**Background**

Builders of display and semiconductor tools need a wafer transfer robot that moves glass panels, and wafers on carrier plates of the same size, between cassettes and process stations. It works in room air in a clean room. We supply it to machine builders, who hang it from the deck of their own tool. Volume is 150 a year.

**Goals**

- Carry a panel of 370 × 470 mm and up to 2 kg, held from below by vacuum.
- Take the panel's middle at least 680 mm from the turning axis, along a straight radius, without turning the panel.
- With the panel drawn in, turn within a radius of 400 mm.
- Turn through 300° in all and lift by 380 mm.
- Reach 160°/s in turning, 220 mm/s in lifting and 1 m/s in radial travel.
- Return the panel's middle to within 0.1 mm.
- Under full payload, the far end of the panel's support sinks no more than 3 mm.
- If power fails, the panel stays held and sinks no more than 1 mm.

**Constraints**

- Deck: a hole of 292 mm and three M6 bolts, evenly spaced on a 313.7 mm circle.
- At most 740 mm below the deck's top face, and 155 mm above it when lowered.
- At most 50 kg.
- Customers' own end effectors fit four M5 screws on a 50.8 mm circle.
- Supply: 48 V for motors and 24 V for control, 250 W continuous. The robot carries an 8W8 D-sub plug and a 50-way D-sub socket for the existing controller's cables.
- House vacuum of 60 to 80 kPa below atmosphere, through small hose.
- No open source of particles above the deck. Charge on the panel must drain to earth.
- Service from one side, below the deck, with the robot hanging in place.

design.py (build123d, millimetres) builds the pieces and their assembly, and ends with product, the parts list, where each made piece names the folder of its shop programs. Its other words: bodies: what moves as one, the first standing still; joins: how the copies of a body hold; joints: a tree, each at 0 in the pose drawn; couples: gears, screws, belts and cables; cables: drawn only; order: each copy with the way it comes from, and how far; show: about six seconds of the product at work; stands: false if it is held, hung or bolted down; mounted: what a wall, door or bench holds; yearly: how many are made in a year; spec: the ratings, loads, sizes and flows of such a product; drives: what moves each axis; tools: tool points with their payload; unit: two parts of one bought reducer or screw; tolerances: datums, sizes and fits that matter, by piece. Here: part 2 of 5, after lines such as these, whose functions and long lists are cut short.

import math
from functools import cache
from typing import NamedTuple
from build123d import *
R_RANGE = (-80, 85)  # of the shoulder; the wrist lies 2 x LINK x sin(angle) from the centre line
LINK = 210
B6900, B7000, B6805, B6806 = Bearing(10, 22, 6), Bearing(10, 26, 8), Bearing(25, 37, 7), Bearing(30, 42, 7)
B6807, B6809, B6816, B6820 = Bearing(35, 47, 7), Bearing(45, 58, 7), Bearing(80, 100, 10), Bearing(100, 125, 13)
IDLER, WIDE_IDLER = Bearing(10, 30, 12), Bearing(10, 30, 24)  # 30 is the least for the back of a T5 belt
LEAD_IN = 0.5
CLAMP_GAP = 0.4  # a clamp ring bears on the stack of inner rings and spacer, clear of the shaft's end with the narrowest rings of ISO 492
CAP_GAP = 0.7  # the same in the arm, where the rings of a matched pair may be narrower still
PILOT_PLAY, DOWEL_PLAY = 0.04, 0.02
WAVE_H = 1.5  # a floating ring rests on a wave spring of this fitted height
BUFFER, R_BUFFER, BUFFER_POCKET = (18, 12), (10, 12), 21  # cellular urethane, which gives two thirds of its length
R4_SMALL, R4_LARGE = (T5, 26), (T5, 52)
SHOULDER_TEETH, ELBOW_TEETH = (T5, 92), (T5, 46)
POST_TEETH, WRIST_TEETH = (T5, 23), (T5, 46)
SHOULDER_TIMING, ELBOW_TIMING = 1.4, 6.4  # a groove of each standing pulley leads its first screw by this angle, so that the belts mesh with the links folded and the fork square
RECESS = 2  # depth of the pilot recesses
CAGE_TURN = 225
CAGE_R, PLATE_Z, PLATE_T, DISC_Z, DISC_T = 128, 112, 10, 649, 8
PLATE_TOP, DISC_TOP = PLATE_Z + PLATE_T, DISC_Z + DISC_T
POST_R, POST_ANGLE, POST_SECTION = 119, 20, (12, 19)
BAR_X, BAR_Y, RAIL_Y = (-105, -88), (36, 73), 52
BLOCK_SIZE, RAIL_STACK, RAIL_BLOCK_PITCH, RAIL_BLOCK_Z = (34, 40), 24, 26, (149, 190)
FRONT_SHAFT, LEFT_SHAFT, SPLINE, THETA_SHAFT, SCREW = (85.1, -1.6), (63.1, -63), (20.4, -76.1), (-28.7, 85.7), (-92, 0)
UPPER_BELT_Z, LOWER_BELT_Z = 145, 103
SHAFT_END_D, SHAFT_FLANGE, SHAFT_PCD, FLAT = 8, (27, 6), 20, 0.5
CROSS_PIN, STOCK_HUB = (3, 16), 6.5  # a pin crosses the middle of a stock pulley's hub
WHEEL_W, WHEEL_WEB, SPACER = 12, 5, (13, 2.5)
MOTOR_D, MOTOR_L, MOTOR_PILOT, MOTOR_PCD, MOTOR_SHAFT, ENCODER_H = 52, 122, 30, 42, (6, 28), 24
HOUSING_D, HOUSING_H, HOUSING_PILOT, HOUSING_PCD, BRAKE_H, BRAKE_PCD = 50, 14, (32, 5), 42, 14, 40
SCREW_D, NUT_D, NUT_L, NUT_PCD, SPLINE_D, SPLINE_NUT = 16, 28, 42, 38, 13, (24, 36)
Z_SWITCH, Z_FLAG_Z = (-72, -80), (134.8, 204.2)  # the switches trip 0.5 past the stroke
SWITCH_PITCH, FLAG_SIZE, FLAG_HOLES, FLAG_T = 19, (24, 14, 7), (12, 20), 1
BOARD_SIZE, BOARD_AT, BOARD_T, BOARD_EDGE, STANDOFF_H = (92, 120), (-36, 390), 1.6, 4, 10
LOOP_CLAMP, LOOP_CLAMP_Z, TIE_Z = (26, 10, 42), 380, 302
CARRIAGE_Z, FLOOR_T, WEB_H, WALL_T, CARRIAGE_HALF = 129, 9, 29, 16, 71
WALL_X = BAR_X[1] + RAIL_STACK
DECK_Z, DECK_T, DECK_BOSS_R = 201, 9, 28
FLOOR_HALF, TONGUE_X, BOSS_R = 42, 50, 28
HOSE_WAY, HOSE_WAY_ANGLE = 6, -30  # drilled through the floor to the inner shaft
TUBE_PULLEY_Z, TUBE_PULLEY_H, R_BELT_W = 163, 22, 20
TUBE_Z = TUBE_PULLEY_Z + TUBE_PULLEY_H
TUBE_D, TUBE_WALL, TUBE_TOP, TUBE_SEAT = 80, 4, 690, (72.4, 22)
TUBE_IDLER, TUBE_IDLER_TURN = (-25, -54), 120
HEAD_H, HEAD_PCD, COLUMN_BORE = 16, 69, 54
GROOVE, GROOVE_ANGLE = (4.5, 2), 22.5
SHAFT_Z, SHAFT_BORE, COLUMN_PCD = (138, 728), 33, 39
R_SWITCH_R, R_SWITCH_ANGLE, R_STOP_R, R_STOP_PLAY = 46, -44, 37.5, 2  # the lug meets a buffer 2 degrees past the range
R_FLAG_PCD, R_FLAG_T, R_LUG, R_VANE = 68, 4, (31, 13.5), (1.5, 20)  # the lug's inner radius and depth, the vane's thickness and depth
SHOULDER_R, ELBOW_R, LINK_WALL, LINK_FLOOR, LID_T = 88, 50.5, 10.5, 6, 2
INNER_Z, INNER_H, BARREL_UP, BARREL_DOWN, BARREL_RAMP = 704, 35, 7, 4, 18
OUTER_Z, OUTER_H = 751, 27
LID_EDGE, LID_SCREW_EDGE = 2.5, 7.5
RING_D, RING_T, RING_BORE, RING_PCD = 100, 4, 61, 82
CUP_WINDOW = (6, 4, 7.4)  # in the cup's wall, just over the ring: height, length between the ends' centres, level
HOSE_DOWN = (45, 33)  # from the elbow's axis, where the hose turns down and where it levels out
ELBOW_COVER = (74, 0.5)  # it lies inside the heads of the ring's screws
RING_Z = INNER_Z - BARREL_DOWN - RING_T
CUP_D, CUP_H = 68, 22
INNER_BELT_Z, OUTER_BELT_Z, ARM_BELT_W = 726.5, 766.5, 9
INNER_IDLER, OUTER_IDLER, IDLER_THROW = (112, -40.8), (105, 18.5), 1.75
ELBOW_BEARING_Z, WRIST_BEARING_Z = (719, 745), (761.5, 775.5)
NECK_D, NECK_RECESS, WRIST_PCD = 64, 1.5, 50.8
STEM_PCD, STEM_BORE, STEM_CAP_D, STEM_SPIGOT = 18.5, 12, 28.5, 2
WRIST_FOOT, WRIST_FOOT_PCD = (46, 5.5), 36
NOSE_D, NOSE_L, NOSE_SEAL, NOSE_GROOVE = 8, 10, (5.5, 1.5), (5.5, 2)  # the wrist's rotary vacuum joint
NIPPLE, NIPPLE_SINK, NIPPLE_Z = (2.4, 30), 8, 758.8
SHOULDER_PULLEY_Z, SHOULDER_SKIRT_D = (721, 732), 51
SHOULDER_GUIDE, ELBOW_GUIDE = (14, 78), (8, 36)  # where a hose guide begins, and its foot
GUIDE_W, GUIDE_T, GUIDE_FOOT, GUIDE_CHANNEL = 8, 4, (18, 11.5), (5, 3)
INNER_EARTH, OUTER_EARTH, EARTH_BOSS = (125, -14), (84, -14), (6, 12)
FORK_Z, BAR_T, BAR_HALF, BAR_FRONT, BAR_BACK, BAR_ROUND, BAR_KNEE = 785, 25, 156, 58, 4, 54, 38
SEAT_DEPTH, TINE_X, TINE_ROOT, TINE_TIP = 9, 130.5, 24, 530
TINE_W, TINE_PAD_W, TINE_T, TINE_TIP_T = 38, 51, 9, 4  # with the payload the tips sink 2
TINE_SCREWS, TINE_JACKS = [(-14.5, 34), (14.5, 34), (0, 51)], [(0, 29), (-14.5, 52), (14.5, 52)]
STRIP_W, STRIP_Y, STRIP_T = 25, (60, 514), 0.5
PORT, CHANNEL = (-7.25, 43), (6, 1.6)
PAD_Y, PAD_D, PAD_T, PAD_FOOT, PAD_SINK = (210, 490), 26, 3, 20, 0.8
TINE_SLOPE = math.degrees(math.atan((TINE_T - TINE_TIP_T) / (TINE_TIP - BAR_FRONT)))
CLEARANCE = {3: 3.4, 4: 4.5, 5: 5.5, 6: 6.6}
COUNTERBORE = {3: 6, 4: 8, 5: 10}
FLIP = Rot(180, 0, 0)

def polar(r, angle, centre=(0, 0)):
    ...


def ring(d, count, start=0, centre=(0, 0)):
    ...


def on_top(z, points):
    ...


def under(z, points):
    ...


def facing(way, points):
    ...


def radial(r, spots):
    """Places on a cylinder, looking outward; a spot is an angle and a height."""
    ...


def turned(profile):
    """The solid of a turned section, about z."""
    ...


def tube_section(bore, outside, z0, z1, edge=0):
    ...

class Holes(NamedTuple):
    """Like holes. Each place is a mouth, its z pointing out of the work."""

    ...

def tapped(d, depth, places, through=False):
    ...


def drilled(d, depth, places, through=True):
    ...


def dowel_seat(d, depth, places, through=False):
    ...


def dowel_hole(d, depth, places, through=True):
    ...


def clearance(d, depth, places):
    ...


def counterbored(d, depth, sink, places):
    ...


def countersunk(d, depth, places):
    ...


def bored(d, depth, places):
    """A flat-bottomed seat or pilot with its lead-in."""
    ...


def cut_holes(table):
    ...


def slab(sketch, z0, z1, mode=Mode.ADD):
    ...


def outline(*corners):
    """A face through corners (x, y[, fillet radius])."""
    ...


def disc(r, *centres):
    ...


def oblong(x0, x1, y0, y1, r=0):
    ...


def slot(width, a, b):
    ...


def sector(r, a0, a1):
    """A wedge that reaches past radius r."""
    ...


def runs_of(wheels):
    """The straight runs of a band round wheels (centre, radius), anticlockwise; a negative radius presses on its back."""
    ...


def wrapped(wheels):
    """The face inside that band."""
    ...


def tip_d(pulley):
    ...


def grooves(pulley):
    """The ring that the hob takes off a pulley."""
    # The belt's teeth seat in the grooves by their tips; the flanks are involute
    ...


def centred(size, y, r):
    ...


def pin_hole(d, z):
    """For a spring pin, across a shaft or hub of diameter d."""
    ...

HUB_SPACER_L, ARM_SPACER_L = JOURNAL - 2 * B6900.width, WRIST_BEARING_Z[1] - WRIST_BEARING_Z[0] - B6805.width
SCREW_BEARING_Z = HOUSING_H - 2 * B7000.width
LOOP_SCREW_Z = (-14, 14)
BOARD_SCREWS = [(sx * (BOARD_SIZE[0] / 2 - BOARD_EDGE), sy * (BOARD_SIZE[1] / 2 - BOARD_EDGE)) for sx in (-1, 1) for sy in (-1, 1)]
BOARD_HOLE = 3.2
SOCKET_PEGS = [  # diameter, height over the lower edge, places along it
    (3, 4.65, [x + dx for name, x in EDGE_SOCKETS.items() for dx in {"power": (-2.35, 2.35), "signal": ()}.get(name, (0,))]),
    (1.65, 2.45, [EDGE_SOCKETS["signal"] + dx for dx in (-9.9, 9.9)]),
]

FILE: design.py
def make_interface_board():
    with BuildPart() as board:
        slab(centred(BOARD_SIZE, 0, 0), 0, BOARD_T)
        slab(disc(BOARD_HOLE / 2, *BOARD_SCREWS), 0, BOARD_T, Mode.SUBTRACT)
        for d, height, places in SOCKET_PEGS:
            slab(disc(d / 2, *[(x, height - BOARD_SIZE[1] / 2) for x in places]), 0, BOARD_T, Mode.SUBTRACT)
    return board.part


LOOP_SLOT = (9.5, 2.8)  # it grips a lead and a hose of 3, and takes the earth wire
LOOP_HOLES = {"screws": clearance(3, LOOP_CLAMP[1], facing((0, -1, 0), [(0, -LOOP_CLAMP[1], z) for z in LOOP_SCREW_Z]))}
LOOP_EDGE = POST_SECTION[0] / 2 - LOOP_CLAMP[0]


def make_loop_clamp():
    _, thick, high = LOOP_CLAMP
    with BuildPart() as clamp:
        slab(oblong(LOOP_EDGE, POST_SECTION[0] / 2, -thick, 0), -high / 2, high / 2)
        slab(oblong(LOOP_EDGE, LOOP_EDGE + LOOP_SLOT[0], -(thick + LOOP_SLOT[1]) / 2, -(thick - LOOP_SLOT[1]) / 2), -high / 2, high / 2, Mode.SUBTRACT)
        cut_holes(LOOP_HOLES)
    return clamp.part


# ================================================================ carriage and column
WALL_FRONT, WALL_H = WALL_X + WALL_T, DECK_Z - CARRIAGE_Z
DECK_SCREWS = [(WALL_X + WALL_T / 2, y) for y in (-RAIL_Y, -16, 16, RAIL_Y)]
R_SWITCH = polar(R_SWITCH_R, R_SWITCH_ANGLE)
R_VANE_SPAN = (R_SWITCH_ANGLE, R_SWITCH_ANGLE - R_RANGE[0] + 3)  # the switch is dark all the way from home to fully back, and lit forward of home
R_STOP_ANGLE = R_VANE_SPAN[1] + R_RANGE[1] + R_STOP_PLAY  # of the buffers' faces, to either side
BRACKET_SCREWS = [(x, FLOOR_T / 2) for x in (22, 32)]
COLUMN_PIN_ANGLE = 90
COLUMN_PIN = polar(COLUMN_PCD / 2, COLUMN_PIN_ANGLE)
Z_FLAG_X = Z_SWITCH[0] - FLAG_T / 2


def flag_screws(z):
    return facing((0, -1, 0), [(Z_FLAG_X + x, -CARRIAGE_HALF, z) for x in FLAG_HOLES])


CARRIAGE_HOLES = {
    "socket": bored(B6809.bore + PILOT_PLAY, TUBE_PULLEY_Z - SHAFT_Z[0], on_top(TUBE_PULLEY_Z - CARRIAGE_Z, [(0, 0)])),
    "shaft": counterbored(3, SHAFT_Z[0] - CARRIAGE_Z, 4, under(0, ring(COLUMN_PCD, 6))),
    "blocks": clearance(4, WALL_T, facing((-1, 0, 0), [(WALL_X, side * RAIL_Y + k * RAIL_BLOCK_PITCH / 2, z - CARRIAGE_Z) for side in (-1, 1) for k in (-1, 1) for z in RAIL_BLOCK_Z])),
    "deck": tapped(5, 11, on_top(WALL_H, DECK_SCREWS)),
    "pin": dowel_hole(3, SHAFT_Z[0] - CARRIAGE_Z, on_top(SHAFT_Z[0] - CARRIAGE_Z, [COLUMN_PIN])),
    "hose": drilled(HOSE_WAY, TONGUE_X - 2, radial(TONGUE_X + 8, [(HOSE_WAY_ANGLE, FLOOR_T / 2)])),
    "dowels": dowel_seat(4, 9, on_top(WALL_H, [(WALL_X + WALL_T / 2, side * 27) for side in (-1, 1)])),
    "switch": tapped(3, FLOOR_T, on_top(FLOOR_T, ring(SWITCH_PITCH, 2, R_SWITCH_ANGLE, R_SWITCH)), True),
    "bracket": tapped(3, 6.5, facing((0, -1, 0), [(x, -FLOOR_HALF, z) for x, z in BRACKET_SCREWS])),
    "flag": tapped(3, 6.5, flag_screws(Z_FLAG_Z[0] - CARRIAGE_Z)),
}


def cheek(along, side):
    """A point of the face that carries one of the shoulder's buffers."""
    return polar(R_BUFFER[1], side * (R_STOP_ANGLE + 90), polar(along, side * R_STOP_ANGLE))


def make_carriage():
    corner, reach = 8.2, R_STOP_R + R_BUFFER[0] / 2  # the corners at the wall suit a cutter of 16
    wall = [(WALL_FRONT, CARRIAGE_HALF), (WALL_X, CARRIAGE_HALF), (WALL_X, -CARRIAGE_HALF), (WALL_FRONT, -CARRIAGE_HALF)]
    mouth = [polar(side * 7, HOSE_WAY_ANGLE + 90, polar(TONGUE_X + 8, HOSE_WAY_ANGLE)) for side in (-1, 1)]  # square to the hose's way
    web, root = cheek(reach, 1)[1], math.sqrt(BOSS_R**2 - R_BUFFER[1] ** 2)
    with BuildPart() as carriage:
        slab(outline(*wall, (WALL_FRONT, -FLOOR_HALF, corner), (TONGUE_X - 4, -FLOOR_HALF, 2), mouth[0], (*mouth[1], 2), (FLOOR_HALF, -12, 12), (FLOOR_HALF, 20, 10), (20, FLOOR_HALF, 10), (WALL_FRONT, FLOOR_HALF, corner)), 0, FLOOR_T)
        with BuildSketch() as plan:
            add(outline(*wall, (WALL_FRONT, -web, corner), cheek(reach, -1), cheek(root - 4, -1), cheek(root - 4, 1), cheek(reach, 1), (WALL_FRONT, web, corner)))
            Circle(BOSS_R)
            fillet([plan.vertices().sort_by_distance((*cheek(root, side), 0))[0] for side in (-1, 1)], 5.2)
        extrude(amount=WEB_H)
        slab(disc(24.5), 0, TUBE_PULLEY_Z - CARRIAGE_Z)  # bears on the lower bearing's inner ring
        slab(outline(*wall), 0, WALL_H)
        slab(disc(13), 0, WALL_H, Mode.SUBTRACT)
        cut_holes(CARRIAGE_HOLES)
    return carriage.part


DECK_BOSS_H = 2 * B6806.width
NUT_SCREWS = ring(NUT_PCD, 4, 45, SCREW)
DECK_HOLES = {
    "bearings": bored(B6806.seat, DECK_BOSS_H, under(-DECK_BOSS_H, [SPLINE])),
    "keepers": tapped(4, 8, under(-DECK_BOSS_H, ring(48.4, 2, 0, SPLINE))),
    "wall": counterbored(5, DECK_T, 5.5, on_top(DECK_T, DECK_SCREWS)),
    "dowels": dowel_hole(4, DECK_T, [Pos(0, 0, -WALL_H) * p * FLIP for p in CARRIAGE_HOLES["dowels"].places]),
    "nut": counterbored(5, DECK_T, 5.5, on_top(DECK_T, NUT_SCREWS)),
    "idler": counterbored(4, DECK_T, 5, on_top(DECK_T, [polar(IDLER_THROW, TUBE_IDLER_TURN, TUBE_IDLER)])),
    "flag": tapped(3, 6.5, flag_screws(Z_FLAG_Z[1] - DECK_Z)),
}


def make_carriage_deck():
    x, y = SPLINE
    with BuildPart() as deck:
        with BuildSketch() as plan:
            add(outline((WALL_FRONT, CARRIAGE_HALF), (WALL_X, CARRIAGE_HALF), (WALL_X, 27, 6.5), (SCREW[0] - 22, 27, 8), (SCREW[0] - 22, -27, 8), (WALL_X, -27, 6.5), (WALL_X, -CARRIAGE_HALF),
                        (WALL_FRONT, -CARRIAGE_HALF), (WALL_FRONT + 4, -67, 6.5), (x, -67), (x, y + DECK_BOSS_R), (-12, y + DECK_BOSS_R, 10), (WALL_FRONT, -22, 10)))
            add(disc(DECK_BOSS_R, SPLINE))
            fillet(plan.vertices().sort_by_distance((x - DECK_BOSS_R, -67, 0))[0], 6.5)
        extrude(amount=DECK_T)
        slab(disc(DECK_BOSS_R, SPLINE), -DECK_BOSS_H, 0)
        slab(disc(19, SPLINE), 0, DECK_T, Mode.SUBTRACT)
        slab(disc(SCREW_D / 2 + 1, SCREW), 0, DECK_T, Mode.SUBTRACT)
        cut_holes(DECK_HOLES)
    return deck.part


SLEEVE_STEP, SLEEVE_H, CLIP = DECK_Z - DECK_BOSS_H - TUBE_PULLEY_Z, 42, (29, 1.5)  # groove of an SW 30 snap ring
SLEEVE_GROOVE = SLEEVE_STEP + DECK_BOSS_H
NUT_RING, NUT_SEAT_Z = (24.8, 1.2), 2.7  # an SB 24 snap ring lies at each end of the spline nut: groove, thickness
NUT_RING_Z = (NUT_SEAT_Z - NUT_RING[1], NUT_SEAT_Z + SPLINE_NUT[1])
KEY, KEYWAY_R = (3, 14), SPLINE_NUT[0] / 2 - 1.8  # parallel key to DIN 6885, in the nut's keyway
SLEEVE_PROFILE = [
    (SPLINE_NUT[0], 0, LEAD_IN), (tip_d(R4_SMALL), 0), (tip_d(R4_SMALL), TUBE_PULLEY_H), (33.5, TUBE_PULLEY_H), (33.5, SLEEVE_STEP), (B6806.bore, SLEEVE_STEP),
    (B6806.bore, SLEEVE_GROOVE), (CLIP[0], SLEEVE_GROOVE), (CLIP[0], SLEEVE_GROOVE + CLIP[1] + 0.1), (B6806.bore, SLEEVE_GROOVE + CLIP[1] + 0.1), (B6806.bore, SLEEVE_H, LEAD_IN),
    (SPLINE_NUT[0], SLEEVE_H),
]
KEYWAY_TOP = KEYWAY_R + KEY[0] + 0.1


def make_spline_pulley():
    with BuildPart() as pulley:
        add(turned(SLEEVE_PROFILE))
        slab(grooves(R4_SMALL), 0, TUBE_PULLEY_H, Mode.SUBTRACT)
        for z in NUT_RING_Z:
            slab(disc(NUT_RING[0] / 2), z - 0.05, z + NUT_RING[1] + 0.05, Mode.SUBTRACT)
        slab(oblong(0, KEYWAY_TOP, -KEY[0] / 2, KEY[0] / 2), 0, SLEEVE_H, Mode.SUBTRACT)
    return pulley.part


SHAFT_L = SHAFT_Z[1] - SHAFT_Z[0]
COLUMN_PROFILE = [(SHAFT_BORE, 0), (B6809.slip, 0, 0.4), (B6809.slip, SHAFT_L, 0.4), (SHAFT_BORE, SHAFT_L)]  # the upper bearing floats on it under the wave spring
COLUMN_HOLES = {
    "ends": tapped(3, 8.5, under(0, ring(COLUMN_PCD, 6)) + on_top(SHAFT_L, ring(COLUMN_PCD, 6))),
    "foot pin": dowel_seat(3, 8.5, under(0, [COLUMN_PIN])),
    "head pin": dowel_seat(3, 8.5, on_top(SHAFT_L, [COLUMN_PIN])),
}


def make_inner_shaft():
    with BuildPart() as shaft:
        add(turned(COLUMN_PROFILE))
        cut_holes(COLUMN_HOLES)
    return shaft.part


TUBE_L, TUBE_BORE = TUBE_TOP - TUBE_Z, TUBE_D - 2 * TUBE_WALL
TUBE_PROFILE = [
    (TUBE_SEAT[0], 0), (TUBE_D, 0), (TUBE_D, TUBE_L), (TUBE_SEAT[0], TUBE_L), (TUBE_SEAT[0], TUBE_L - TUBE_SEAT[1] - 1), (TUBE_BORE, TUBE_L - TUBE_SEAT[1] - 1),
    (TUBE_BORE, TUBE_SEAT[1] + 1), (TUBE_SEAT[0], TUBE_SEAT[1] + 1),
]


TUBE_PIN_Z = TUBE_SEAT[1] / 2  # a pin opposite the groove clocks each bonded end
TUBE_HOLES = {"pins": dowel_hole(3, TUBE_WALL + 2, radial(TUBE_D / 2, [(180, TUBE_PIN_Z), (180, TUBE_L - TUBE_PIN_Z)]))}


def make_outer_tube():
    with BuildPart() as tube:
        add(turned(TUBE_PROFILE))
        slab(oblong(TUBE_D / 2 - GROOVE[1], TUBE_D, -GROOVE[0] / 2, GROOVE[0] / 2), 0, TUBE_L, Mode.SUBTRACT)
        cut_holes(TUBE_HOLES)
    return tube.part


SPIGOT_D = TUBE_SEAT[0] - PILOT_PLAY  # bonded with retaining compound, as a press would split the tube at its groove
TUBE_PULLEY_PROFILE = [
    (B6809.seat, 0, LEAD_IN), (tip_d(R4_LARGE), 0), (tip_d(R4_LARGE), TUBE_PULLEY_H), (SPIGOT_D, TUBE_PULLEY_H), (SPIGOT_D, TUBE_PULLEY_H + TUBE_SEAT[1], 1),
    (COLUMN_BORE, TUBE_PULLEY_H + TUBE_SEAT[1]), (COLUMN_BORE, B6809.width), (B6809.seat, B6809.width),
]
R_FLAG_SCREWS, R_FLAG_DOWEL = ring(R_FLAG_PCD, 3, 60), polar(R_FLAG_PCD / 2, 120)
SPIGOT_PIN_L = (SPIGOT_D - COLUMN_BORE) / 2 + 2
TUBE_PULLEY_HOLES = {
    "flag": tapped(3, 7, under(0, R_FLAG_SCREWS)),
    "dowel": dowel_seat(4, 6.5, under(0, [R_FLAG_DOWEL])),
    "pin": dowel_seat(3, SPIGOT_PIN_L, radial(SPIGOT_D / 2, [(GROOVE_ANGLE + 180, TUBE_PULLEY_H + TUBE_PIN_Z)]), True),
}


def make_tube_pulley():
    with BuildPart() as pulley:
        add(turned(TUBE_PULLEY_PROFILE))
        slab(grooves(R4_LARGE), 0, TUBE_PULLEY_H, Mode.SUBTRACT)
        cut_holes(TUBE_PULLEY_HOLES)
    return pulley.part


HEAD_PROFILE = [
    (COLUMN_BORE, -TUBE_SEAT[1]), (SPIGOT_D, -TUBE_SEAT[1], 1), (SPIGOT_D, 0), (TUBE_D, 0), (TUBE_D, HEAD_H, LEAD_IN),
    (B6809.seat, HEAD_H, LEAD_IN), (B6809.seat, HEAD_H - B6809.width), (COLUMN_BORE, HEAD_H - B6809.width),
]
HEAD_HOLES = {
    "link": tapped(4, 10, on_top(HEAD_H, ring(HEAD_PCD, 8, GROOVE_ANGLE))),
    "dowel": dowel_seat(4, 6.5, on_top(HEAD_H, [(-HEAD_PCD / 2, 0)])),
    "pin": dowel_seat(3, SPIGOT_PIN_L, radial(SPIGOT_D / 2, [(180, -TUBE_PIN_Z)]), True),
}


def make_tube_head():
    with BuildPart() as head:
        add(turned(HEAD_PROFILE))
        cut_holes(HEAD_HOLES)
    return head.part


# The flag ring keeps the bearing in; its lug is the shoulder's stop, and the vane under the lug is the home flag. Its origin is its top face
R_FLAG_BORE, R_FLAG_R, R_FLAG_LAND = 55, R_SWITCH_R + R_VANE[0] / 2, (41.5, 1.5)
R_FLAG_HOLES = {"screws": countersunk(3, R_FLAG_T, under(-R_FLAG_T, R_FLAG_SCREWS)), "dowel": dowel_hole(4, R_FLAG_T, under(-R_FLAG_T, [R_FLAG_DOWEL]))}


def make_home_flag_ring():
    with BuildPart() as flag:
        slab(disc(R_FLAG_R), -R_FLAG_T, -R_FLAG_LAND[1])
        slab(disc(R_FLAG_LAND[0]), -R_FLAG_T, 0)  # the idler's flange passes over the rest
        slab(disc(R_FLAG_BORE / 2), -R_FLAG_T, 0, Mode.SUBTRACT)
        for inside, depth in (R_LUG, (R_FLAG_R - R_VANE[0], R_VANE[1])):
            with BuildSketch(Plane.XY.offset(-depth)):
                Circle(R_FLAG_R)
                Circle(inside, mode=Mode.SUBTRACT)
                add(sector(R_FLAG_R, *R_VANE_SPAN), mode=Mode.INTERSECT)
            extrude(amount=depth - R_FLAG_T)
        cut_holes(R_FLAG_HOLES)
    return flag.part


BRACKET_T, CLIP_AT, CLIP_PITCH = 3, (66, 42), 22
BRACKET_HOLES = {
    "foot": countersunk(3, BRACKET_T, on_top(BRACKET_T, BRACKET_SCREWS)),
    "clip": tapped(3, BRACKET_T, under(0, ring(CLIP_PITCH, 2, 0, CLIP_AT)), True),
}


def make_loop_bracket():
    with BuildPart() as bracket:
        slab(outline((17, 0, 2), (47, 0, 2), (59, 14, 2), (59, 35, 2), (83, 35, 2), (83, 49, 2), (47, 49, 2), (47, 14, 3), (42, FLOOR_T, 3), (17, FLOOR_T, 2)), 0, BRACKET_T)
        cut_holes(BRACKET_HOLES)
    return bracket.part


# ================================================================ arm
def link_outline(first, inset=0):
    return wrapped([((0, 0), first - inset), ((LINK, 0), ELBOW_R - inset)])


def lid_screws(first, gaps, reach):
    """Evenly along both walls of a link and one at each end, as far out as reach."""
    runs = runs_of([((0, 0), first - LID_SCREW_EDGE), ((LINK, 0), ELBOW_R - LID_SCREW_EDGE)])
    walls = [(a[0] + (b[0] - a[0]) * k / gaps, a[1] + (b[1] - a[1]) * k / gaps) for a, b in runs for k in range(gaps + 1)]
    return [p for p in walls + [(LID_SCREW_EDGE - first, 0), (LINK + ELBOW_R - LID_SCREW_EDGE, 0)] if p[0] < reach]


# No screw of the inner cover lies under the elbow: with its screws out, the cover lifts and swings aside round the hub
INNER_LID_SCREWS, OUTER_LID_SCREWS = lid_screws(SHOULDER_R, 3, LINK - ELBOW_R), lid_screws(ELBOW_R, 2, LINK + ELBOW_R)


def idler_screw(idler):
    return idler[0] + IDLER_THROW, idler[1]


IDLER_FOOT, IDLER_BOSS_R = IDLER.width / 2 + SPACER[1], 8.5  # from the middle of the belt down to the boss
TUBE_TURN = CAGE_TURN + GROOVE_ANGLE
HUB_DOWEL_R = WRIST_PCD / 2


def guide_foot(guide):
    return oblong(guide[1], guide[1] + GUIDE_FOOT[0], -GUIDE_FOOT[1], GUIDE_W / 2, 1)


def guide_screws(guide):
    return [(guide[1] + GUIDE_FOOT[0] * k / 4, 4.5 - GUIDE_FOOT[1]) for k in (1, 3)]


def guide_holes(guide):
    return {"screws": countersunk(3, GUIDE_T, on_top(GUIDE_T, guide_screws(guide)))}


def hose_guide(guide):
    """A channel, closed by the link's cover, that carries hose and earth wire over a pulley."""
    start, end = guide[0], guide[1] + GUIDE_FOOT[0]
    with BuildPart() as channel:
        slab(outline((start, -GUIDE_W / 2), (guide[1], -GUIDE_W / 2, 2.2), (guide[1], -GUIDE_FOOT[1], 1), (end, -GUIDE_FOOT[1], 1), (end, GUIDE_W / 2), (start, GUIDE_W / 2)), 0, GUIDE_T)
        slab(oblong(start, end, -GUIDE_CHANNEL[0] / 2, GUIDE_CHANNEL[0] / 2), GUIDE_T - GUIDE_CHANNEL[1], GUIDE_T, Mode.SUBTRACT)
        cut_holes(guide_holes(guide))
    return channel.part


def make_shoulder_hose_guide():
    return hose_guide(SHOULDER_GUIDE)


def make_elbow_hose_guide():
    return hose_guide(ELBOW_GUIDE)


INNER_GUIDE_Z, OUTER_GUIDE_Z = (height - LID_T - GUIDE_T for height in (INNER_H, OUTER_H))
INNER_PAD, INNER_BOSS = 10, INNER_BELT_Z - IDLER_FOOT - INNER_Z
INNER_HOLES = {
    "pilot": bored(TUBE_D + PILOT_PLAY, RECESS, under(0, [(0, 0)])),
    "post": bored(CUP_D + PILOT_PLAY, BARREL_DOWN + LINK_FLOOR, under(-BARREL_DOWN, [(LINK, 0)])),
    "head": clearance(4, INNER_PAD - RECESS, on_top(INNER_PAD, ring(HEAD_PCD, 8))),
    "ring": tapped(3, 7, under(-BARREL_DOWN, ring(RING_PCD, 6, 30, (LINK, 0)))),
    "lid": tapped(3, 7.5, on_top(INNER_H - LID_T, INNER_LID_SCREWS)),
    "idler": tapped(4, 8, on_top(INNER_BOSS, [idler_screw(INNER_IDLER)])),
    "dowel": dowel_hole(4, INNER_PAD - RECESS, under(RECESS, [polar(HEAD_PCD / 2, TUBE_TURN + 180)])),
    "guide": tapped(3, 7, on_top(INNER_GUIDE_Z, guide_screws(SHOULDER_GUIDE))),
    "earth": tapped(4, 7.5, on_top(EARTH_BOSS[1], [INNER_EARTH])),
}


def make_inner_link():
    top, ramp = INNER_H + BARREL_UP, LINK - BARREL_RAMP
    with BuildPart() as link:
        slab(link_outline(SHOULDER_R), -BARREL_DOWN, top)
        # The elbow's barrel stands above and below the slab, and runs out into it at 45 degrees
        extrude(Plane.XZ * outline((-LINK, INNER_H), (ramp, INNER_H), (ramp + BARREL_UP, top), (-LINK, top)), amount=LINK, both=True, mode=Mode.SUBTRACT)
        with Locations((LINK, 0)):
            add(turned([(2 * ELBOW_R + 0.4, -BARREL_DOWN), (4 * LINK, -BARREL_DOWN), (4 * LINK, 0), (2 * (ELBOW_R + BARREL_DOWN) + 0.4, 0)]), mode=Mode.SUBTRACT)
        slab(link_outline(SHOULDER_R, LID_EDGE), INNER_H - LID_T, top, Mode.SUBTRACT)
        slab(link_outline(SHOULDER_R, LINK_WALL), LINK_FLOOR, top, Mode.SUBTRACT)
        slab(disc(IDLER.outside / 2 + 4, INNER_IDLER), INNER_BOSS, top, Mode.SUBTRACT)  # room for the idler's throw
        slab(disc(46), LINK_FLOOR, INNER_PAD)
        slab(guide_foot(SHOULDER_GUIDE), LINK_FLOOR, INNER_GUIDE_Z)
        slab(disc(EARTH_BOSS[0], INNER_EARTH), LINK_FLOOR, EARTH_BOSS[1])
        slab(disc(IDLER_BOSS_R, idler_screw(INNER_IDLER)), LINK_FLOOR, INNER_BOSS)
        slab(disc(COLUMN_BORE / 2), 0, INNER_PAD, Mode.SUBTRACT)
        slab(slot(6, (LINK - HOSE_DOWN[0], 0), (LINK - 30, 0)), -BARREL_DOWN, LINK_FLOOR, Mode.SUBTRACT)  # the hose goes down to the cup's window; the ring shuts this slot from below
        cut_holes(INNER_HOLES)
    return link.part


INNER_LID_HOLES = {"screws": countersunk(3, LID_T, on_top(LID_T, INNER_LID_SCREWS))}
OUTER_LID_HOLES = {"screws": countersunk(3, LID_T, on_top(LID_T, OUTER_LID_SCREWS))}
LID_PLAY, LID_BORE = 0.3, NECK_D + 2


def link_lid(first, holes):
    with BuildPart() as lid:
        slab(link_outline(first, LID_EDGE + LID_PLAY), 0, LID_T)
        slab(disc(LID_BORE / 2, (LINK, 0)), 0, LID_T, Mode.SUBTRACT)
        cut_holes(holes)
    return lid.part


def make_inner_link_cover():
    return link_lid(SHOULDER_R, INNER_LID_HOLES)


def make_outer_link_cover():
    return link_lid(ELBOW_R, OUTER_LID_HOLES)


# The shoulder pulley has its origin on the end of the inner shaft
PULLEY_LOW, PULLEY_TOP = (z - SHAFT_Z[1] for z in SHOULDER_PULLEY_Z)
SKIRT_END = TUBE_TOP + HEAD_H + WAVE_H - SHAFT_Z[1]
SHOULDER_PROFILE = [
    (B6809.bore + PILOT_PLAY, SKIRT_END, LEAD_IN), (SHOULDER_SKIRT_D, SKIRT_END, LEAD_IN), (SHOULDER_SKIRT_D, PULLEY_LOW), (tip_d(SHOULDER_TEETH), PULLEY_LOW), (tip_d(SHOULDER_TEETH), PULLEY_TOP),
    (26, PULLEY_TOP), (26, 0), (B6809.bore + PILOT_PLAY, 0),
]
SHOULDER_HOLES = {
    "shaft": countersunk(3, PULLEY_TOP, on_top(PULLEY_TOP, ring(COLUMN_PCD, 6, -SHOULDER_TIMING))),
    "pin": dowel_hole(3, PULLEY_TOP, on_top(PULLEY_TOP, [polar(COLUMN_PCD / 2, COLUMN_PIN_ANGLE - SHOULDER_TIMING)])),
}
SHOULDER_WINDOWS = (30, ring(92, 6, 30 - SHOULDER_TIMING))


def make_shoulder_pulley():
    with BuildPart() as pulley:
        add(turned(SHOULDER_PROFILE))
        slab(grooves(SHOULDER_TEETH), PULLEY_LOW, PULLEY_TOP, Mode.SUBTRACT)
        slab(disc(SHOULDER_WINDOWS[0] / 2, *SHOULDER_WINDOWS[1]), PULLEY_LOW, PULLEY_TOP, Mode.SUBTRACT)
        cut_holes(SHOULDER_HOLES)
    return pulley.part


POST_SEAT, POST_STEP = (z - RING_Z for z in ELBOW_BEARING_Z)
POST_H = POST_STEP + B6805.width - STEM_SPIGOT

ELBOW_POST_PROFILE = [
    (RING_BORE, 0, LEAD_IN), (RING_D, 0, 1.5), (RING_D, RING_T), (CUP_D, RING_T), (CUP_D, CUP_H, 1), (38.5, CUP_H), (38.5, POST_SEAT), (B6807.bore, POST_SEAT),
    (B6807.bore, POST_STEP - ARM_SPACER_L, LEAD_IN), (B6805.bore, POST_STEP - ARM_SPACER_L), (B6805.bore, POST_H, LEAD_IN), (STEM_BORE, POST_H), (STEM_BORE, CUP_H - 4, 1), (RING_BORE, CUP_H - 4),
]
STEM_PIN_ANGLE = 60
ELBOW_POST_HOLES = {
    "ring": countersunk(3, RING_T, under(0, ring(RING_PCD, 6, 30))),
    "pulley": tapped(3, 8, on_top(POST_H, ring(STEM_PCD, 3))),
    "pin": dowel_seat(3, 6.5, on_top(POST_H, [polar(STEM_PCD / 2, STEM_PIN_ANGLE)])),
}


def make_elbow_post():
    with BuildPart() as post:
        add(turned(ELBOW_POST_PROFILE))
        high, long, level = CUP_WINDOW
        extrude(Plane.YZ.offset(-CUP_D / 2) * slot(high, (-long / 2, level), (long / 2, level)), amount=6, both=True, mode=Mode.SUBTRACT)  # the hose enters here
        cut_holes(ELBOW_POST_HOLES)
    return post.part


def make_elbow_cover():
    with BuildPart() as cover:
        slab(disc(ELBOW_COVER[0] / 2), 0, ELBOW_COVER[1])
    return cover.part


def hub_profile(pulley, low, high, tooth_z, height, waist):
    """A toothed hub with a bearing seat in each end and a neck on top; its origin is its lower face."""
    d, top_seat = tip_d(pulley), high[0]
    start = [(NECK_D, 0, LEAD_IN), (NECK_D, tooth_z[0]), (d, tooth_z[0])] if tooth_z[0] else [(d, 0)]
    return [(low.seat, 0, LEAD_IN), *start, (d, tooth_z[1]), (NECK_D, tooth_z[1]), (NECK_D, height, LEAD_IN), (high[1], height, LEAD_IN), (high[1], top_seat), (waist[1], top_seat),
            *([(waist[1], top_seat - 1), (waist[0], top_seat - 1)] if waist[0] != waist[1] else []), (waist[0], low.width), (low.seat, low.width)]


ELBOW_HUB_H = OUTER_Z + NECK_RECESS - ELBOW_BEARING_Z[0]
ELBOW_HUB_TEETH = [INNER_BELT_Z - ELBOW_BEARING_Z[0] + side * 6 for side in (-1, 1)]
ELBOW_HUB_PROFILE = hub_profile(ELBOW_TEETH, B6807, (ELBOW_BEARING_Z[1] - ELBOW_BEARING_Z[0], B6805.seat), ELBOW_HUB_TEETH, ELBOW_HUB_H, (43, 33))
ELBOW_HUB_HOLES = {"link": tapped(4, 9, on_top(ELBOW_HUB_H, ring(WRIST_PCD, 6))), "dowel": dowel_seat(4, 6.5, on_top(ELBOW_HUB_H, [polar(HUB_DOWEL_R, 30)]))}


def make_elbow_hub():
    with BuildPart() as hub:
        add(turned(ELBOW_HUB_PROFILE))
        slab(grooves(ELBOW_TEETH), *ELBOW_HUB_TEETH, Mode.SUBTRACT)
        cut_holes(ELBOW_HUB_HOLES)
    return hub.part


# The elbow pulley and the wrist ring have their origin on the inner ring that they clamp
CAP_BORE = 10
CAP_FOOT = [(CAP_BORE, CAP_GAP - STEM_SPIGOT), (B6805.bore - PILOT_PLAY, CAP_GAP - STEM_SPIGOT, LEAD_IN), (B6805.bore - PILOT_PLAY, 0), (STEM_CAP_D, 0)]
ELBOW_PULLEY_Z = ELBOW_BEARING_Z[1] + B6805.width
ELBOW_PULLEY_TEETH = (OUTER_BELT_Z - ELBOW_PULLEY_Z - 5.5, OUTER_BELT_Z - ELBOW_PULLEY_Z + 5)
ELBOW_PULLEY_PROFILE = [*CAP_FOOT, (STEM_CAP_D, ELBOW_PULLEY_TEETH[0]), (tip_d(POST_TEETH), ELBOW_PULLEY_TEETH[0]), (tip_d(POST_TEETH), ELBOW_PULLEY_TEETH[1]), (CAP_BORE, ELBOW_PULLEY_TEETH[1], 0.3)]
# The elbow pulley is turned within its screws' play until the fork is square, then reamed and pinned; the pin is drawn at its nominal place
ELBOW_PULLEY_HOLES = {
    "screws": counterbored(3, ELBOW_PULLEY_TEETH[1] + STEM_SPIGOT, 3.2, on_top(ELBOW_PULLEY_TEETH[1], ring(STEM_PCD, 3, -ELBOW_TIMING))),
    "pin": dowel_hole(3, ELBOW_PULLEY_TEETH[1] + STEM_SPIGOT, on_top(ELBOW_PULLEY_TEETH[1], [polar(STEM_PCD / 2, STEM_PIN_ANGLE - ELBOW_TIMING)])),
}


def make_elbow_pulley():
    with BuildPart() as pulley:
        add(turned(ELBOW_PULLEY_PROFILE))
        slab(grooves(POST_TEETH), *ELBOW_PULLEY_TEETH, Mode.SUBTRACT)
        cut_holes(ELBOW_PULLEY_HOLES)
    return pulley.part


# A spanner on its flats turns the stud about its off-centre screw, which tensions the belt
STUD_L, LONG_STUD_L = SPACER[1] + IDLER.width, SPACER[1] + HUB_SPACER_L + WIDE_IDLER.width
STUD_HEAD_D, STUD_HEAD, STUD_FLATS = 15, 2, 12
STUD_HOLES = {"screw": countersunk(4, STUD_L + STUD_HEAD, on_top(STUD_L + STUD_HEAD, [(IDLER_THROW, 0)]))}
LONG_STUD_HOLES = {"screw": tapped(4, 10.5, under(CLAMP_GAP, [(IDLER_THROW, 0)]))}


def stud_profile(length):
    return [(0, CLAMP_GAP), (IDLER.bore, CLAMP_GAP, LEAD_IN), (IDLER.bore, length), (STUD_HEAD_D, length), (STUD_HEAD_D, length + STUD_HEAD), (0, length + STUD_HEAD)]


def idler_stud(length, holes):
    with BuildPart() as stud:
        add(turned(stud_profile(length)))
        slab(centred((2 * STUD_HEAD_D, STUD_FLATS), 0, 0), 0, length + STUD_HEAD, Mode.INTERSECT)
        cut_holes(holes)
    return stud.part


def make_idler_stud():
    return idler_stud(STUD_L, STUD_HOLES)


def make_long_idler_stud():
    return idler_stud(LONG_STUD_L, LONG_STUD_HOLES)


OUTER_BOSS, FOOT_SINK = OUTER_BELT_Z - IDLER_FOOT - OUTER_Z, 1.5
OUTER_HOLES = {
    "pilot": bored(NECK_D + PILOT_PLAY, NECK_RECESS, under(0, [(0, 0)])),
    "foot": bored(WRIST_FOOT[0] + PILOT_PLAY, FOOT_SINK, on_top(LINK_FLOOR, [(LINK, 0)])),
    "hub": clearance(4, LINK_FLOOR - NECK_RECESS, on_top(LINK_FLOOR, ring(WRIST_PCD, 6))),
    "post": countersunk(4, LINK_FLOOR - FOOT_SINK, under(0, ring(WRIST_FOOT_PCD, 4, 45, (LINK, 0)))),
    "lid": tapped(3, 7.5, on_top(OUTER_H - LID_T, OUTER_LID_SCREWS)),
    "idler": tapped(4, OUTER_BOSS, on_top(OUTER_BOSS, [idler_screw(OUTER_IDLER)]), True),
    "dowel": dowel_hole(4, LINK_FLOOR - NECK_RECESS, under(NECK_RECESS, [polar(HUB_DOWEL_R, 210)])),
    "guide": tapped(3, 7, on_top(OUTER_GUIDE_Z, guide_screws(ELBOW_GUIDE))),
    "earth": tapped(4, 7.5, on_top(EARTH_BOSS[1], [OUTER_EARTH])),
}


def make_outer_link():
    with BuildPart() as link:
        slab(link_outline(ELBOW_R), 0, OUTER_H)
        slab(link_outline(ELBOW_R, LID_EDGE), OUTER_H - LID_T, OUTER_H, Mode.SUBTRACT)
        slab(link_outline(ELBOW_R, LINK_WALL), LINK_FLOOR, OUTER_H, Mode.SUBTRACT)
        slab(disc(IDLER_BOSS_R, idler_screw(OUTER_IDLER)), LINK_FLOOR, OUTER_BOSS)
        slab(guide_foot(ELBOW_GUIDE), LINK_FLOOR, OUTER_GUIDE_Z)
        slab(disc(EARTH_BOSS[0], OUTER_EARTH), LINK_FLOOR, EARTH_BOSS[1])
        slab(disc(16.5), 0, LINK_FLOOR, Mode.SUBTRACT)  # its rim keeps the elbow's upper bearing in
        cut_holes(OUTER_HOLES)
    return link.part


WRIST_POST_Z = OUTER_Z + LINK_FLOOR - FOOT_SINK
WRIST_POST_H = WRIST_BEARING_Z[1] + B6805.width - STEM_SPIGOT - WRIST_POST_Z
NOSE_TOP = FORK_Z + NECK_RECESS + NOSE_L - 1.5 - WRIST_POST_Z
NOSE_SEAL_Z, NOSE_SHAFT = NOSE_TOP - 4, NOSE_D - 0.1
# The vacuum passes up the post, and its nose turns in the crossbar on a greased O-ring
WRIST_POST_PROFILE = [
    (0, 0), (WRIST_FOOT[0], 0, LEAD_IN), (WRIST_FOOT[0], WRIST_FOOT[1]), (STEM_CAP_D, WRIST_FOOT[1]), (STEM_CAP_D, WRIST_BEARING_Z[0] - WRIST_POST_Z),
    (B6805.journal, WRIST_BEARING_Z[0] - WRIST_POST_Z), (B6805.journal, WRIST_POST_H, LEAD_IN), (NOSE_SHAFT, WRIST_POST_H), (NOSE_SHAFT, NOSE_TOP, LEAD_IN), (0, NOSE_TOP),
]
WRIST_POST_HOLES = {
    "foot": tapped(4, WRIST_FOOT[1], under(0, ring(WRIST_FOOT_PCD, 4, 45)), True),
    "ring": tapped(3, 7, on_top(WRIST_POST_H, ring(STEM_PCD, 3))),
    "passage": drilled(3.3, NOSE_TOP - 2.5, on_top(NOSE_TOP, [(0, 0)]), False),
    "nipple": drilled(NIPPLE[0] + 0.1, WRIST_FOOT[0] / 2, radial(WRIST_FOOT[0] / 2, [(180, NIPPLE_Z - WRIST_POST_Z)]), False),
}


def make_wrist_post():
    with BuildPart() as post:
        add(turned(WRIST_POST_PROFILE))
        add(turned(tube_section(NOSE_GROOVE[0], NOSE_D, NOSE_SEAL_Z - NOSE_GROOVE[1] / 2, NOSE_SEAL_Z + NOSE_GROOVE[1] / 2)), mode=Mode.SUBTRACT)
        cut_holes(WRIST_POST_HOLES)
    return post.part


WRIST_HUB_H = FORK_Z + NECK_RECESS - WRIST_BEARING_Z[0]
WRIST_HUB_TEETH = (0, 11)
WRIST_HUB_PROFILE = hub_profile(WRIST_TEETH, B6805, (WRIST_BEARING_Z[1] - WRIST_BEARING_Z[0], B6805.seat), WRIST_HUB_TEETH, WRIST_HUB_H, (33, 33))
WRIST_HUB_HOLES = {"crossbar": tapped(5, 11, on_top(WRIST_HUB_H, ring(WRIST_PCD, 4, 45))), "dowel": dowel_seat(4, 6.5, on_top(WRIST_HUB_H, [(HUB_DOWEL_R, 0)]))}


def make_wrist_hub():
    with BuildPart() as hub:
        add(turned(WRIST_HUB_PROFILE))
        slab(grooves(WRIST_TEETH), *WRIST_HUB_TEETH, Mode.SUBTRACT)
        cut_holes(WRIST_HUB_HOLES)
    return hub.part


WRIST_RING_T = 3
WRIST_RING_PROFILE = [*CAP_FOOT, (STEM_CAP_D, WRIST_RING_T, 0.3), (CAP_BORE, WRIST_RING_T)]
WRIST_RING_HOLES = {"screws": countersunk(3, WRIST_RING_T + STEM_SPIGOT, on_top(WRIST_RING_T, ring(STEM_PCD, 3)))}


def make_wrist_ring():
    with BuildPart() as cap:
        add(turned(WRIST_RING_PROFILE))
        cut_holes(WRIST_RING_HOLES)
    return cap.part


# ================================================================ fork
def at_tines(points):
    return [(side * TINE_X + x, y) for side in (-1, 1) for x, y in points]


BAR_LID_EDGE, BAR_CHANNEL_DEPTH = 4, 4
BAR_LID_Z = BAR_T - LID_T
PORT_SEAL, PORT_SEAT = (6, 2), (10, 1.45)  # the O-ring stays squeezed when the levelling screws push the tine down by 0.3
CROSSBAR_HOLES = {
    "pilot": bored(NECK_D + PILOT_PLAY, NECK_RECESS, under(0, [(0, 0)])),
    "wrist": counterbored(5, BAR_LID_Z - NECK_RECESS, 11, on_top(BAR_LID_Z, ring(WRIST_PCD, 4, 45))),
    "nose": bored(NOSE_D, NOSE_L, under(NECK_RECESS, [(0, 0)])),
    "passage": drilled(4, BAR_LID_Z - BAR_CHANNEL_DEPTH - NECK_RECESS - NOSE_L, on_top(BAR_LID_Z - BAR_CHANNEL_DEPTH, [(0, 0)])),
    "dowel": dowel_hole(4, 5, under(NECK_RECESS, [(HUB_DOWEL_R, 0)]), False),
    "tines": tapped(4, 8, under(SEAT_DEPTH, at_tines(TINE_SCREWS))),
    "ports": Holes("counterbored", 2.5, BAR_LID_Z - BAR_CHANNEL_DEPTH - SEAT_DEPTH, under(SEAT_DEPTH, at_tines([PORT])), True, *PORT_SEAT),
}


def crossbar_outline(inset=0):
    knee = -math.sqrt(BAR_ROUND**2 - BAR_KNEE**2)
    with BuildSketch() as plan:
        Polygon((BAR_HALF, BAR_FRONT), (-BAR_HALF, BAR_FRONT), (-BAR_HALF, BAR_BACK), (-BAR_KNEE, knee), (BAR_KNEE, knee), (BAR_HALF, BAR_BACK), align=None)
        Circle(BAR_ROUND)
        fillet([v for v in plan.vertices() if abs(abs(v.X) - BAR_KNEE) < 0.1], 3.2)  # the crease keeps the cutter's radius
        if inset:
            offset(amount=-inset)
            fillet([v for v in plan.vertices() if abs(v.X) > BAR_HALF - inset - 0.1], 9.5 - inset)
    return plan.sketch


def make_crossbar():
    seat_x, seat_y = TINE_X - TINE_PAD_W / 2 - 0.5, TINE_ROOT - 0.5
    left, right = at_tines([PORT])
    with BuildPart() as bar:
        slab(crossbar_outline(), 0, BAR_T)
        slab(crossbar_outline(BAR_LID_EDGE), BAR_LID_Z, BAR_T, Mode.SUBTRACT)
        for side in (-1, 1):
            slab(outline((side * seat_x, seat_y, 4.2), (side * 200, seat_y), (side * 200, 80), (side * seat_x, 80)), 0, SEAT_DEPTH, Mode.SUBTRACT)
            slab(outline((side * 34, 33, 5.5), (side * 34, -28, 5.5), (side * 97, -6, 5.5), (side * 97, 33, 5.5)), 4, BAR_T, Mode.SUBTRACT)  # lightening
        for way in (slot(7, left, right), slot(7, (0, 0), (0, PORT[1]))):  # vacuum passages, milled and covered as they are too long to drill
            slab(way, BAR_LID_Z - BAR_CHANNEL_DEPTH, BAR_T, Mode.SUBTRACT)
        cut_holes(CROSSBAR_HOLES)
    return bar.part


def make_crossbar_cover():
    with BuildPart() as lid:
        slab(crossbar_outline(BAR_LID_EDGE + LID_PLAY), 0, LID_T)
        slab(disc(COUNTERBORE[5] / 2, *ring(WRIST_PCD, 4, 45)), 0, LID_T, Mode.SUBTRACT)
    return lid.part


# The tine has its origin in its top face; UNDERSIDE is the sloping face, with z into it
UNDERSIDE = Pos(0, BAR_FRONT, -TINE_T) * Rot(TINE_SLOPE, 0, 0) * Pos(0, -BAR_FRONT, 0)
WELL = (PORT[0], STRIP_Y[0] + 5)
TINE_HOLES = {
    "screws": countersunk(4, TINE_T, under(-TINE_T, TINE_SCREWS)),
    "jacks": tapped(3, TINE_T, under(-TINE_T, TINE_JACKS), True),
    "pads": drilled(2.5, TINE_T - 3.5, on_top(-PAD_SINK, [(0, y) for y in PAD_Y])),
    "port": drilled(2.5, TINE_T / 2, on_top(0, [PORT]), False),
    "well": drilled(5.5, TINE_T / 2 + 1, under(-TINE_T, [WELL]), False),
    "passage": drilled(3.3, WELL[1] - TINE_ROOT - 2, facing((0, -1, 0), [(PORT[0], TINE_ROOT, -TINE_T / 2)]), False),
    "plug": tapped(4, 6, facing((0, -1, 0), [(PORT[0], TINE_ROOT, -TINE_T / 2)]), True),
}


def make_tine():
    half, pad = TINE_W / 2, TINE_PAD_W / 2
    side = [(pad, TINE_ROOT, 4.5), (pad, BAR_FRONT, 1), (half, BAR_FRONT, 4.2), (half, TINE_TIP, 2)]
    with BuildPart() as tine:
        slab(outline(*side, *[(-x, y, r) for x, y, r in reversed(side)]), -TINE_T, 0)
        cuts = [(oblong(-TINE_PAD_W, TINE_PAD_W, BAR_FRONT - 10, TINE_TIP + 10), 0), (oblong(-STRIP_W / 2, STRIP_W / 2, *STRIP_Y, 3.2), STRIP_T)]
        cuts += [(slot(CHANNEL[0], a, b), STRIP_T + CHANNEL[1]) for a, b in ((WELL, (0, 85)), ((0, 85), (0, PAD_Y[1])))]
        for sketch, depth in cuts:  # the taper, the strip's recess and the vacuum channel
            extrude(UNDERSIDE * Pos(0, 0, depth) * sketch, amount=10, dir=(UNDERSIDE * Pos(0, 0, -1)).position - UNDERSIDE.position, mode=Mode.SUBTRACT)
        slab(disc(PAD_FOOT / 2 + 0.05, *[(0, y) for y in PAD_Y]), -PAD_SINK, 0, Mode.SUBTRACT)
        cut_holes(TINE_HOLES)
    return tine.part


def make_channel_strip():
    with BuildPart() as strip:
        slab(oblong(LID_PLAY - STRIP_W / 2, STRIP_W / 2 - LID_PLAY, STRIP_Y[0] + LID_PLAY, STRIP_Y[1] - LID_PLAY, 3), 0, STRIP_T)
    return strip.part


# ================================================================ bought parts
SCREW_HEADS = {  # diameter, height, key
    "ISO4762": {3: (5.5, 3, 2.5), 4: (7, 4, 3), 5: (8.5, 5, 4)},
    "ISO7380": {3: (5.7, 1.65, 2), 4: (7.6, 2.2, 2.5)},
    "ISO7045": {3: (5.6, 2.4, 0)},
    "ISO10642": {3: (6.72, 1.86, 2), 4: (8.96, 2.48, 2.5), 5: (11.2, 3.1, 3)},
    "ISO4026": {3: (3, 0, 1.5), 4: (4, 0, 2)},
}


def hexagon(across):
    with BuildSketch() as face:
        RegularPolygon(across / 2, 6, major_radius=False)
    return face.sketch


@cache
def screw(name):
    """A standard screw by its name, such as ISO4762 M4x12."""
    standard, size = name.split(" M")
    d, length = map(int, size.split("x"))
    head, high, key = SCREW_HEADS[standard][d]
    top = 0 if standard in ("ISO10642", "ISO4026") else high
    crown = {
        "ISO4762": [(d, 0), (head, 0), (head, high, high / 10)],
        "ISO7380": [(d, 0), (head, 0), (head, 0.15 * high), (0.85 * head, 0.55 * high), (0.5 * head, high)],
        "ISO7045": [(d, 0), (head, 0), (head, 0.45 * high), (0.85 * head, 0.8 * high), (0.57 * head, high)],
        "ISO10642": [(d, -high), (head, 0)],
        "ISO4026": [(d, 0)],
    }[standard]
    with BuildPart() as part:
        add(turned([(0, -length), (d, -length, 0.11 * d), *crown, (0, top)]))
        for recess in [hexagon(key)] if key else [centred((2.8, 0.7), 0, 0), centred((0.7, 2.8), 0, 0)]:
            slab(recess, top - 0.45 * d, top, Mode.SUBTRACT)
    return part.part


@cache
def bush(bore, outside, height):
    """Washers, standoffs, spring pins, and springs drawn flat."""
    with BuildPart() as part:
        add(turned(tube_section(bore, outside, 0, height)))
    return part.part


@cache
def dowel(d, length):
    with BuildPart() as part:
        add(turned(tube_section(0, d, 0, length, d / 10)))
    return part.part


def race(size):
    return size.bore + 0.32 * (size.outside - size.bore)


def ball_track(size, play=0):
    """The room that the balls sweep; they are drawn as a ring on the inner race."""
    return Pos(0, 0, size.width / 2) * Solid.make_torus((size.bore + size.outside) / 4, 0.14 * (size.outside - size.bore) + play)


@cache
def inner_ring(size, balls=True):
    with BuildPart() as part:
        add(turned([(size.bore, 0, 0.3), (race(size), 0), (race(size), size.width), (size.bore, size.width, 0.3)]))
        if balls:
            add(ball_track(size))
    return part.part


@cache
def outer_ring(size, balls=True):
    bore, (_, d, width) = race(size) + 0.4, size
    with BuildPart() as part:
        add(turned([(bore, 0), (d, 0, 0.3), (d, width, 0.3), (bore, width)]))
        if balls:
            add(ball_track(size, 0.03), mode=Mode.SUBTRACT)
    return part.part


def idler_roller(size):
    bore, (_, d, width) = race(size) + 0.1, size
    with BuildPart() as part:
        add(turned([(bore, 0.2), (d + 3, 0.2), (d + 3, 1.2), (d, 1.2), (d, width - 1.2), (d + 3, width - 1.2), (d + 3, width - 0.2), (bore, width - 0.2)]))
    return part.part


BELT_W, SET_SCREW_L, FLAT_L = 10, 4, 9


def flat_on(d, z0, z1):
    """The flat that a set screw bears on."""
    slab(oblong(d / 2 - FLAT, d / 2 + 1, -d / 2, d / 2), z0, z1, Mode.SUBTRACT)


def stock_hub(bore, width, pinned):
    """The radius of a stock pulley's hub, and the height of its pin or set screw over the middle of the belt."""
    return CROSS_PIN[1] / 2 + 0.5 if pinned else bore / 2 - FLAT + SET_SCREW_L, width / 2 + 1.5 + STOCK_HUB / 2


@cache
def stock_pulley(pulley, bore, width, pinned, flanged):
    """A timing pulley with its hub on top; its origin is the middle of the belt."""
    (hub, level), d, face = stock_hub(bore, width, pinned), tip_d(pulley), width / 2 + 1.5
    half = face - flanged
    rim = [(d + 4, -face), (d + 4, -half), (d, -half), (d, half), (d + 4, half), (d + 4, face)] if flanged else [(d, -face), (d, face)]
    with BuildPart() as part:
        add(turned([(bore, -face), *rim, (2 * hub, face), (2 * hub, face + STOCK_HUB), (bore, face + STOCK_HUB)]))
        top, root, deep = (size + pulley[0].play for size in pulley[0].tooth)
        gap = outline((d / 2, -top / 2), (d / 2, top / 2), (d / 2 - deep, root / 2), (d / 2 - deep, -root / 2))
        slab(Sketch([Rot(0, 0, 360 * (k + 0.5) / pulley[1]) * gap for k in range(pulley[1])]), -half, half, Mode.SUBTRACT)
        cut_holes({"hub": pin_hole(2 * hub, level) if pinned else tapped(3, hub, radial(hub, [(0, level)]), True)})
    return part.part


def belt_wheels(wheels, out):
    """Centres and radii for the toothed face (out = 0) or the back (out = 1); an idler is given by its diameter."""
    back = wheels[0][1][0].back
    return [(at, tip_d(size) / 2 + out * back if isinstance(size, tuple) else -size / 2 - (1 - out) * back) for at, size in wheels]


def belt(wheels, width):
    """A timing belt, drawn as its back; its origin is the middle of its width."""
    with BuildPart() as part:
        slab(wrapped(belt_wheels(wheels, 1)), -width / 2, width / 2)
        slab(wrapped(belt_wheels(wheels, 0)), -width / 2, width / 2, Mode.SUBTRACT)
    return part.part


def belt_name(wheels, width):
    toothing = wheels[0][1][0]
    teeth = round((sum(e.length for e in wrapped(belt_wheels(wheels, 0)).edges()) + math.pi * toothing.cord) / toothing.pitch)
    return f"corded polyurethane timing belt {toothing.name}, {toothing.pitch} mm pitch, {teeth} teeth, {width} wide"


MOTOR_BODY, MOTOR_CAP = 108, (10, 31, 90)  # length to the neck; brush caps: diameter, reach, height
ENCODER_PCD = 30
MOTOR_HOLES = {"face": tapped(4, 9, under(0, ring(MOTOR_PCD, 4))), "encoder": tapped(3, 7, on_top(MOTOR_L, ring(ENCODER_PCD, 2)))}


@cache
def motor_case():
    bore, d = MOTOR_SHAFT[0] + 0.1, MOTOR_D
    with BuildPart() as case:
        add(turned([(bore, -2), (MOTOR_PILOT, -2), (MOTOR_PILOT, 0), (d, 0, 1), (d, 13), (d - 1, 13), (d - 1, 70), (d, 70), (d, 77), (d - 2, 77), (d - 2, 100), (d, 100), (d, MOTOR_BODY, 1),
                    (40, MOTOR_BODY), (40, MOTOR_L), (bore, MOTOR_L), (bore, 72), (31, 72), (31, 14), (bore, 14)]))
        with Locations(*radial(MOTOR_CAP[1], [(45, MOTOR_CAP[2]), (225, MOTOR_CAP[2])])):
            add(turned(tube_section(0, MOTOR_CAP[0], -9, 0, 0.5)))
        cut_holes(MOTOR_HOLES)
    return case.part


@cache
def motor_rotor():
    d, length = MOTOR_SHAFT
    with BuildPart() as rotor:
        add(turned([(0, -length), (d, -length, 0.4), (d, 14.1), (30, 14.1), (30, 71.9), (d, 71.9), (d, MOTOR_L + 14), (0, MOTOR_L + 14)]))
        flat_on(d, -length, -5)
    return rotor.part


ENCODER_HOLES = {"screws": clearance(3, ENCODER_H, on_top(ENCODER_H, ring(ENCODER_PCD, 2)))}


@cache
def encoder():
    with BuildPart() as part:
        add(turned([(MOTOR_SHAFT[0] + 0.1, 0), (MOTOR_D, 0, 1), (MOTOR_D, ENCODER_H, 1.5), (0, ENCODER_H), (0, 16), (MOTOR_SHAFT[0] + 0.1, 16)]))
        cut_holes(ENCODER_HOLES)
    return part.part


BRAKE_Z, BRAKE_SEAT_D = PLATE_TOP + HOUSING_H, 14
BRAKE_HOLES = {"screws": clearance(3, BRAKE_H, on_top(BRAKE_H, ring(BRAKE_PCD, 3, 60)))}


def brake_body():
    with BuildPart() as part:
        add(turned([(22, 0), (48, 0), (48, BRAKE_H, 0.5), (22, BRAKE_H), (22, 12), (32, 12), (32, 9), (22, 9)]))
        cut_holes(BRAKE_HOLES)
    return part.part


def brake_rotor():
    with BuildPart() as part:
        add(turned([(0, 1), (21.6, 1), (21.6, 9.1), (31.6, 9.1), (31.6, 11.9), (21.6, 11.9), (21.6, 13), (BRAKE_SEAT_D + 2, 13), (BRAKE_SEAT_D - 2, 11), (0, 11)]))
        slab(disc(BRAKE_SEAT_D / 2 + 0.01) - oblong(BRAKE_SEAT_D / 2 - FLAT + 0.01, 10, -10, 10), 0, BRAKE_H, Mode.SUBTRACT)
    return part.part


# Ball screw and ball spline have their origin on the floor
SHAFT_FOOT, LOCK_NUT_Z = LOWER_BELT_Z - 13, PLATE_TOP + SCREW_BEARING_Z - SPACER[1] - 5
HEAD_SHOULDER = DISC_Z + (DISC_T - B6900.width) / 2  # both shafts are held at the foot; their top bearings float in the disc
SHAFT_HEAD = [(13, HEAD_SHOULDER), (B6900.journal, HEAD_SHOULDER), (B6900.journal, DISC_TOP, LEAD_IN), (0, DISC_TOP)]


def ball_screw():
    step, thread = LOWER_BELT_Z + 6.5, BRAKE_Z + BRAKE_H + 1
    with BuildPart() as part:
        add(turned([(0, SHAFT_FOOT), (SHAFT_END_D, SHAFT_FOOT, LEAD_IN), (SHAFT_END_D, step), (B7000.bore, step, LEAD_IN), (B7000.bore, BRAKE_Z), (BRAKE_SEAT_D, BRAKE_Z, LEAD_IN), (BRAKE_SEAT_D, thread),
                    (SCREW_D, thread), (SCREW_D, HEAD_SHOULDER - 2), (13, HEAD_SHOULDER - 2), *SHAFT_HEAD]))
        flat_on(SHAFT_END_D, SHAFT_FOOT, SHAFT_FOOT + FLAT_L)
        flat_on(BRAKE_SEAT_D, BRAKE_Z, thread)
    return part.part


NUT_HOLES = {"screws": tapped(5, 10, on_top(0, ring(NUT_PCD, 4, 45)), True)}


def ball_nut():
    with BuildPart() as part:
        slab(disc(24) & oblong(-20, 20, -30, 30), -10, 0)
        slab(disc(NUT_D / 2), -NUT_L, 0)
        slab(disc(SCREW_D / 2 + 0.05), -NUT_L, 0, Mode.SUBTRACT)
        slab(disc(CLEARANCE[5] / 2, *ring(NUT_PCD, 2, 90)), -10, 0, Mode.SUBTRACT)  # DIN 69051 has six holes; four are used
        cut_holes(NUT_HOLES)
    return part.part


SPLINE_FOOT, SPLINE_STEP = PLATE_Z + CLAMP_GAP, UPPER_BELT_Z + 13
SPLINE_HOLES = {"end": tapped(4, 9, under(SPLINE_FOOT, [(0, 0)])), "pin": pin_hole(B6900.journal, SPLINE_STEP - STOCK_HUB / 2)}
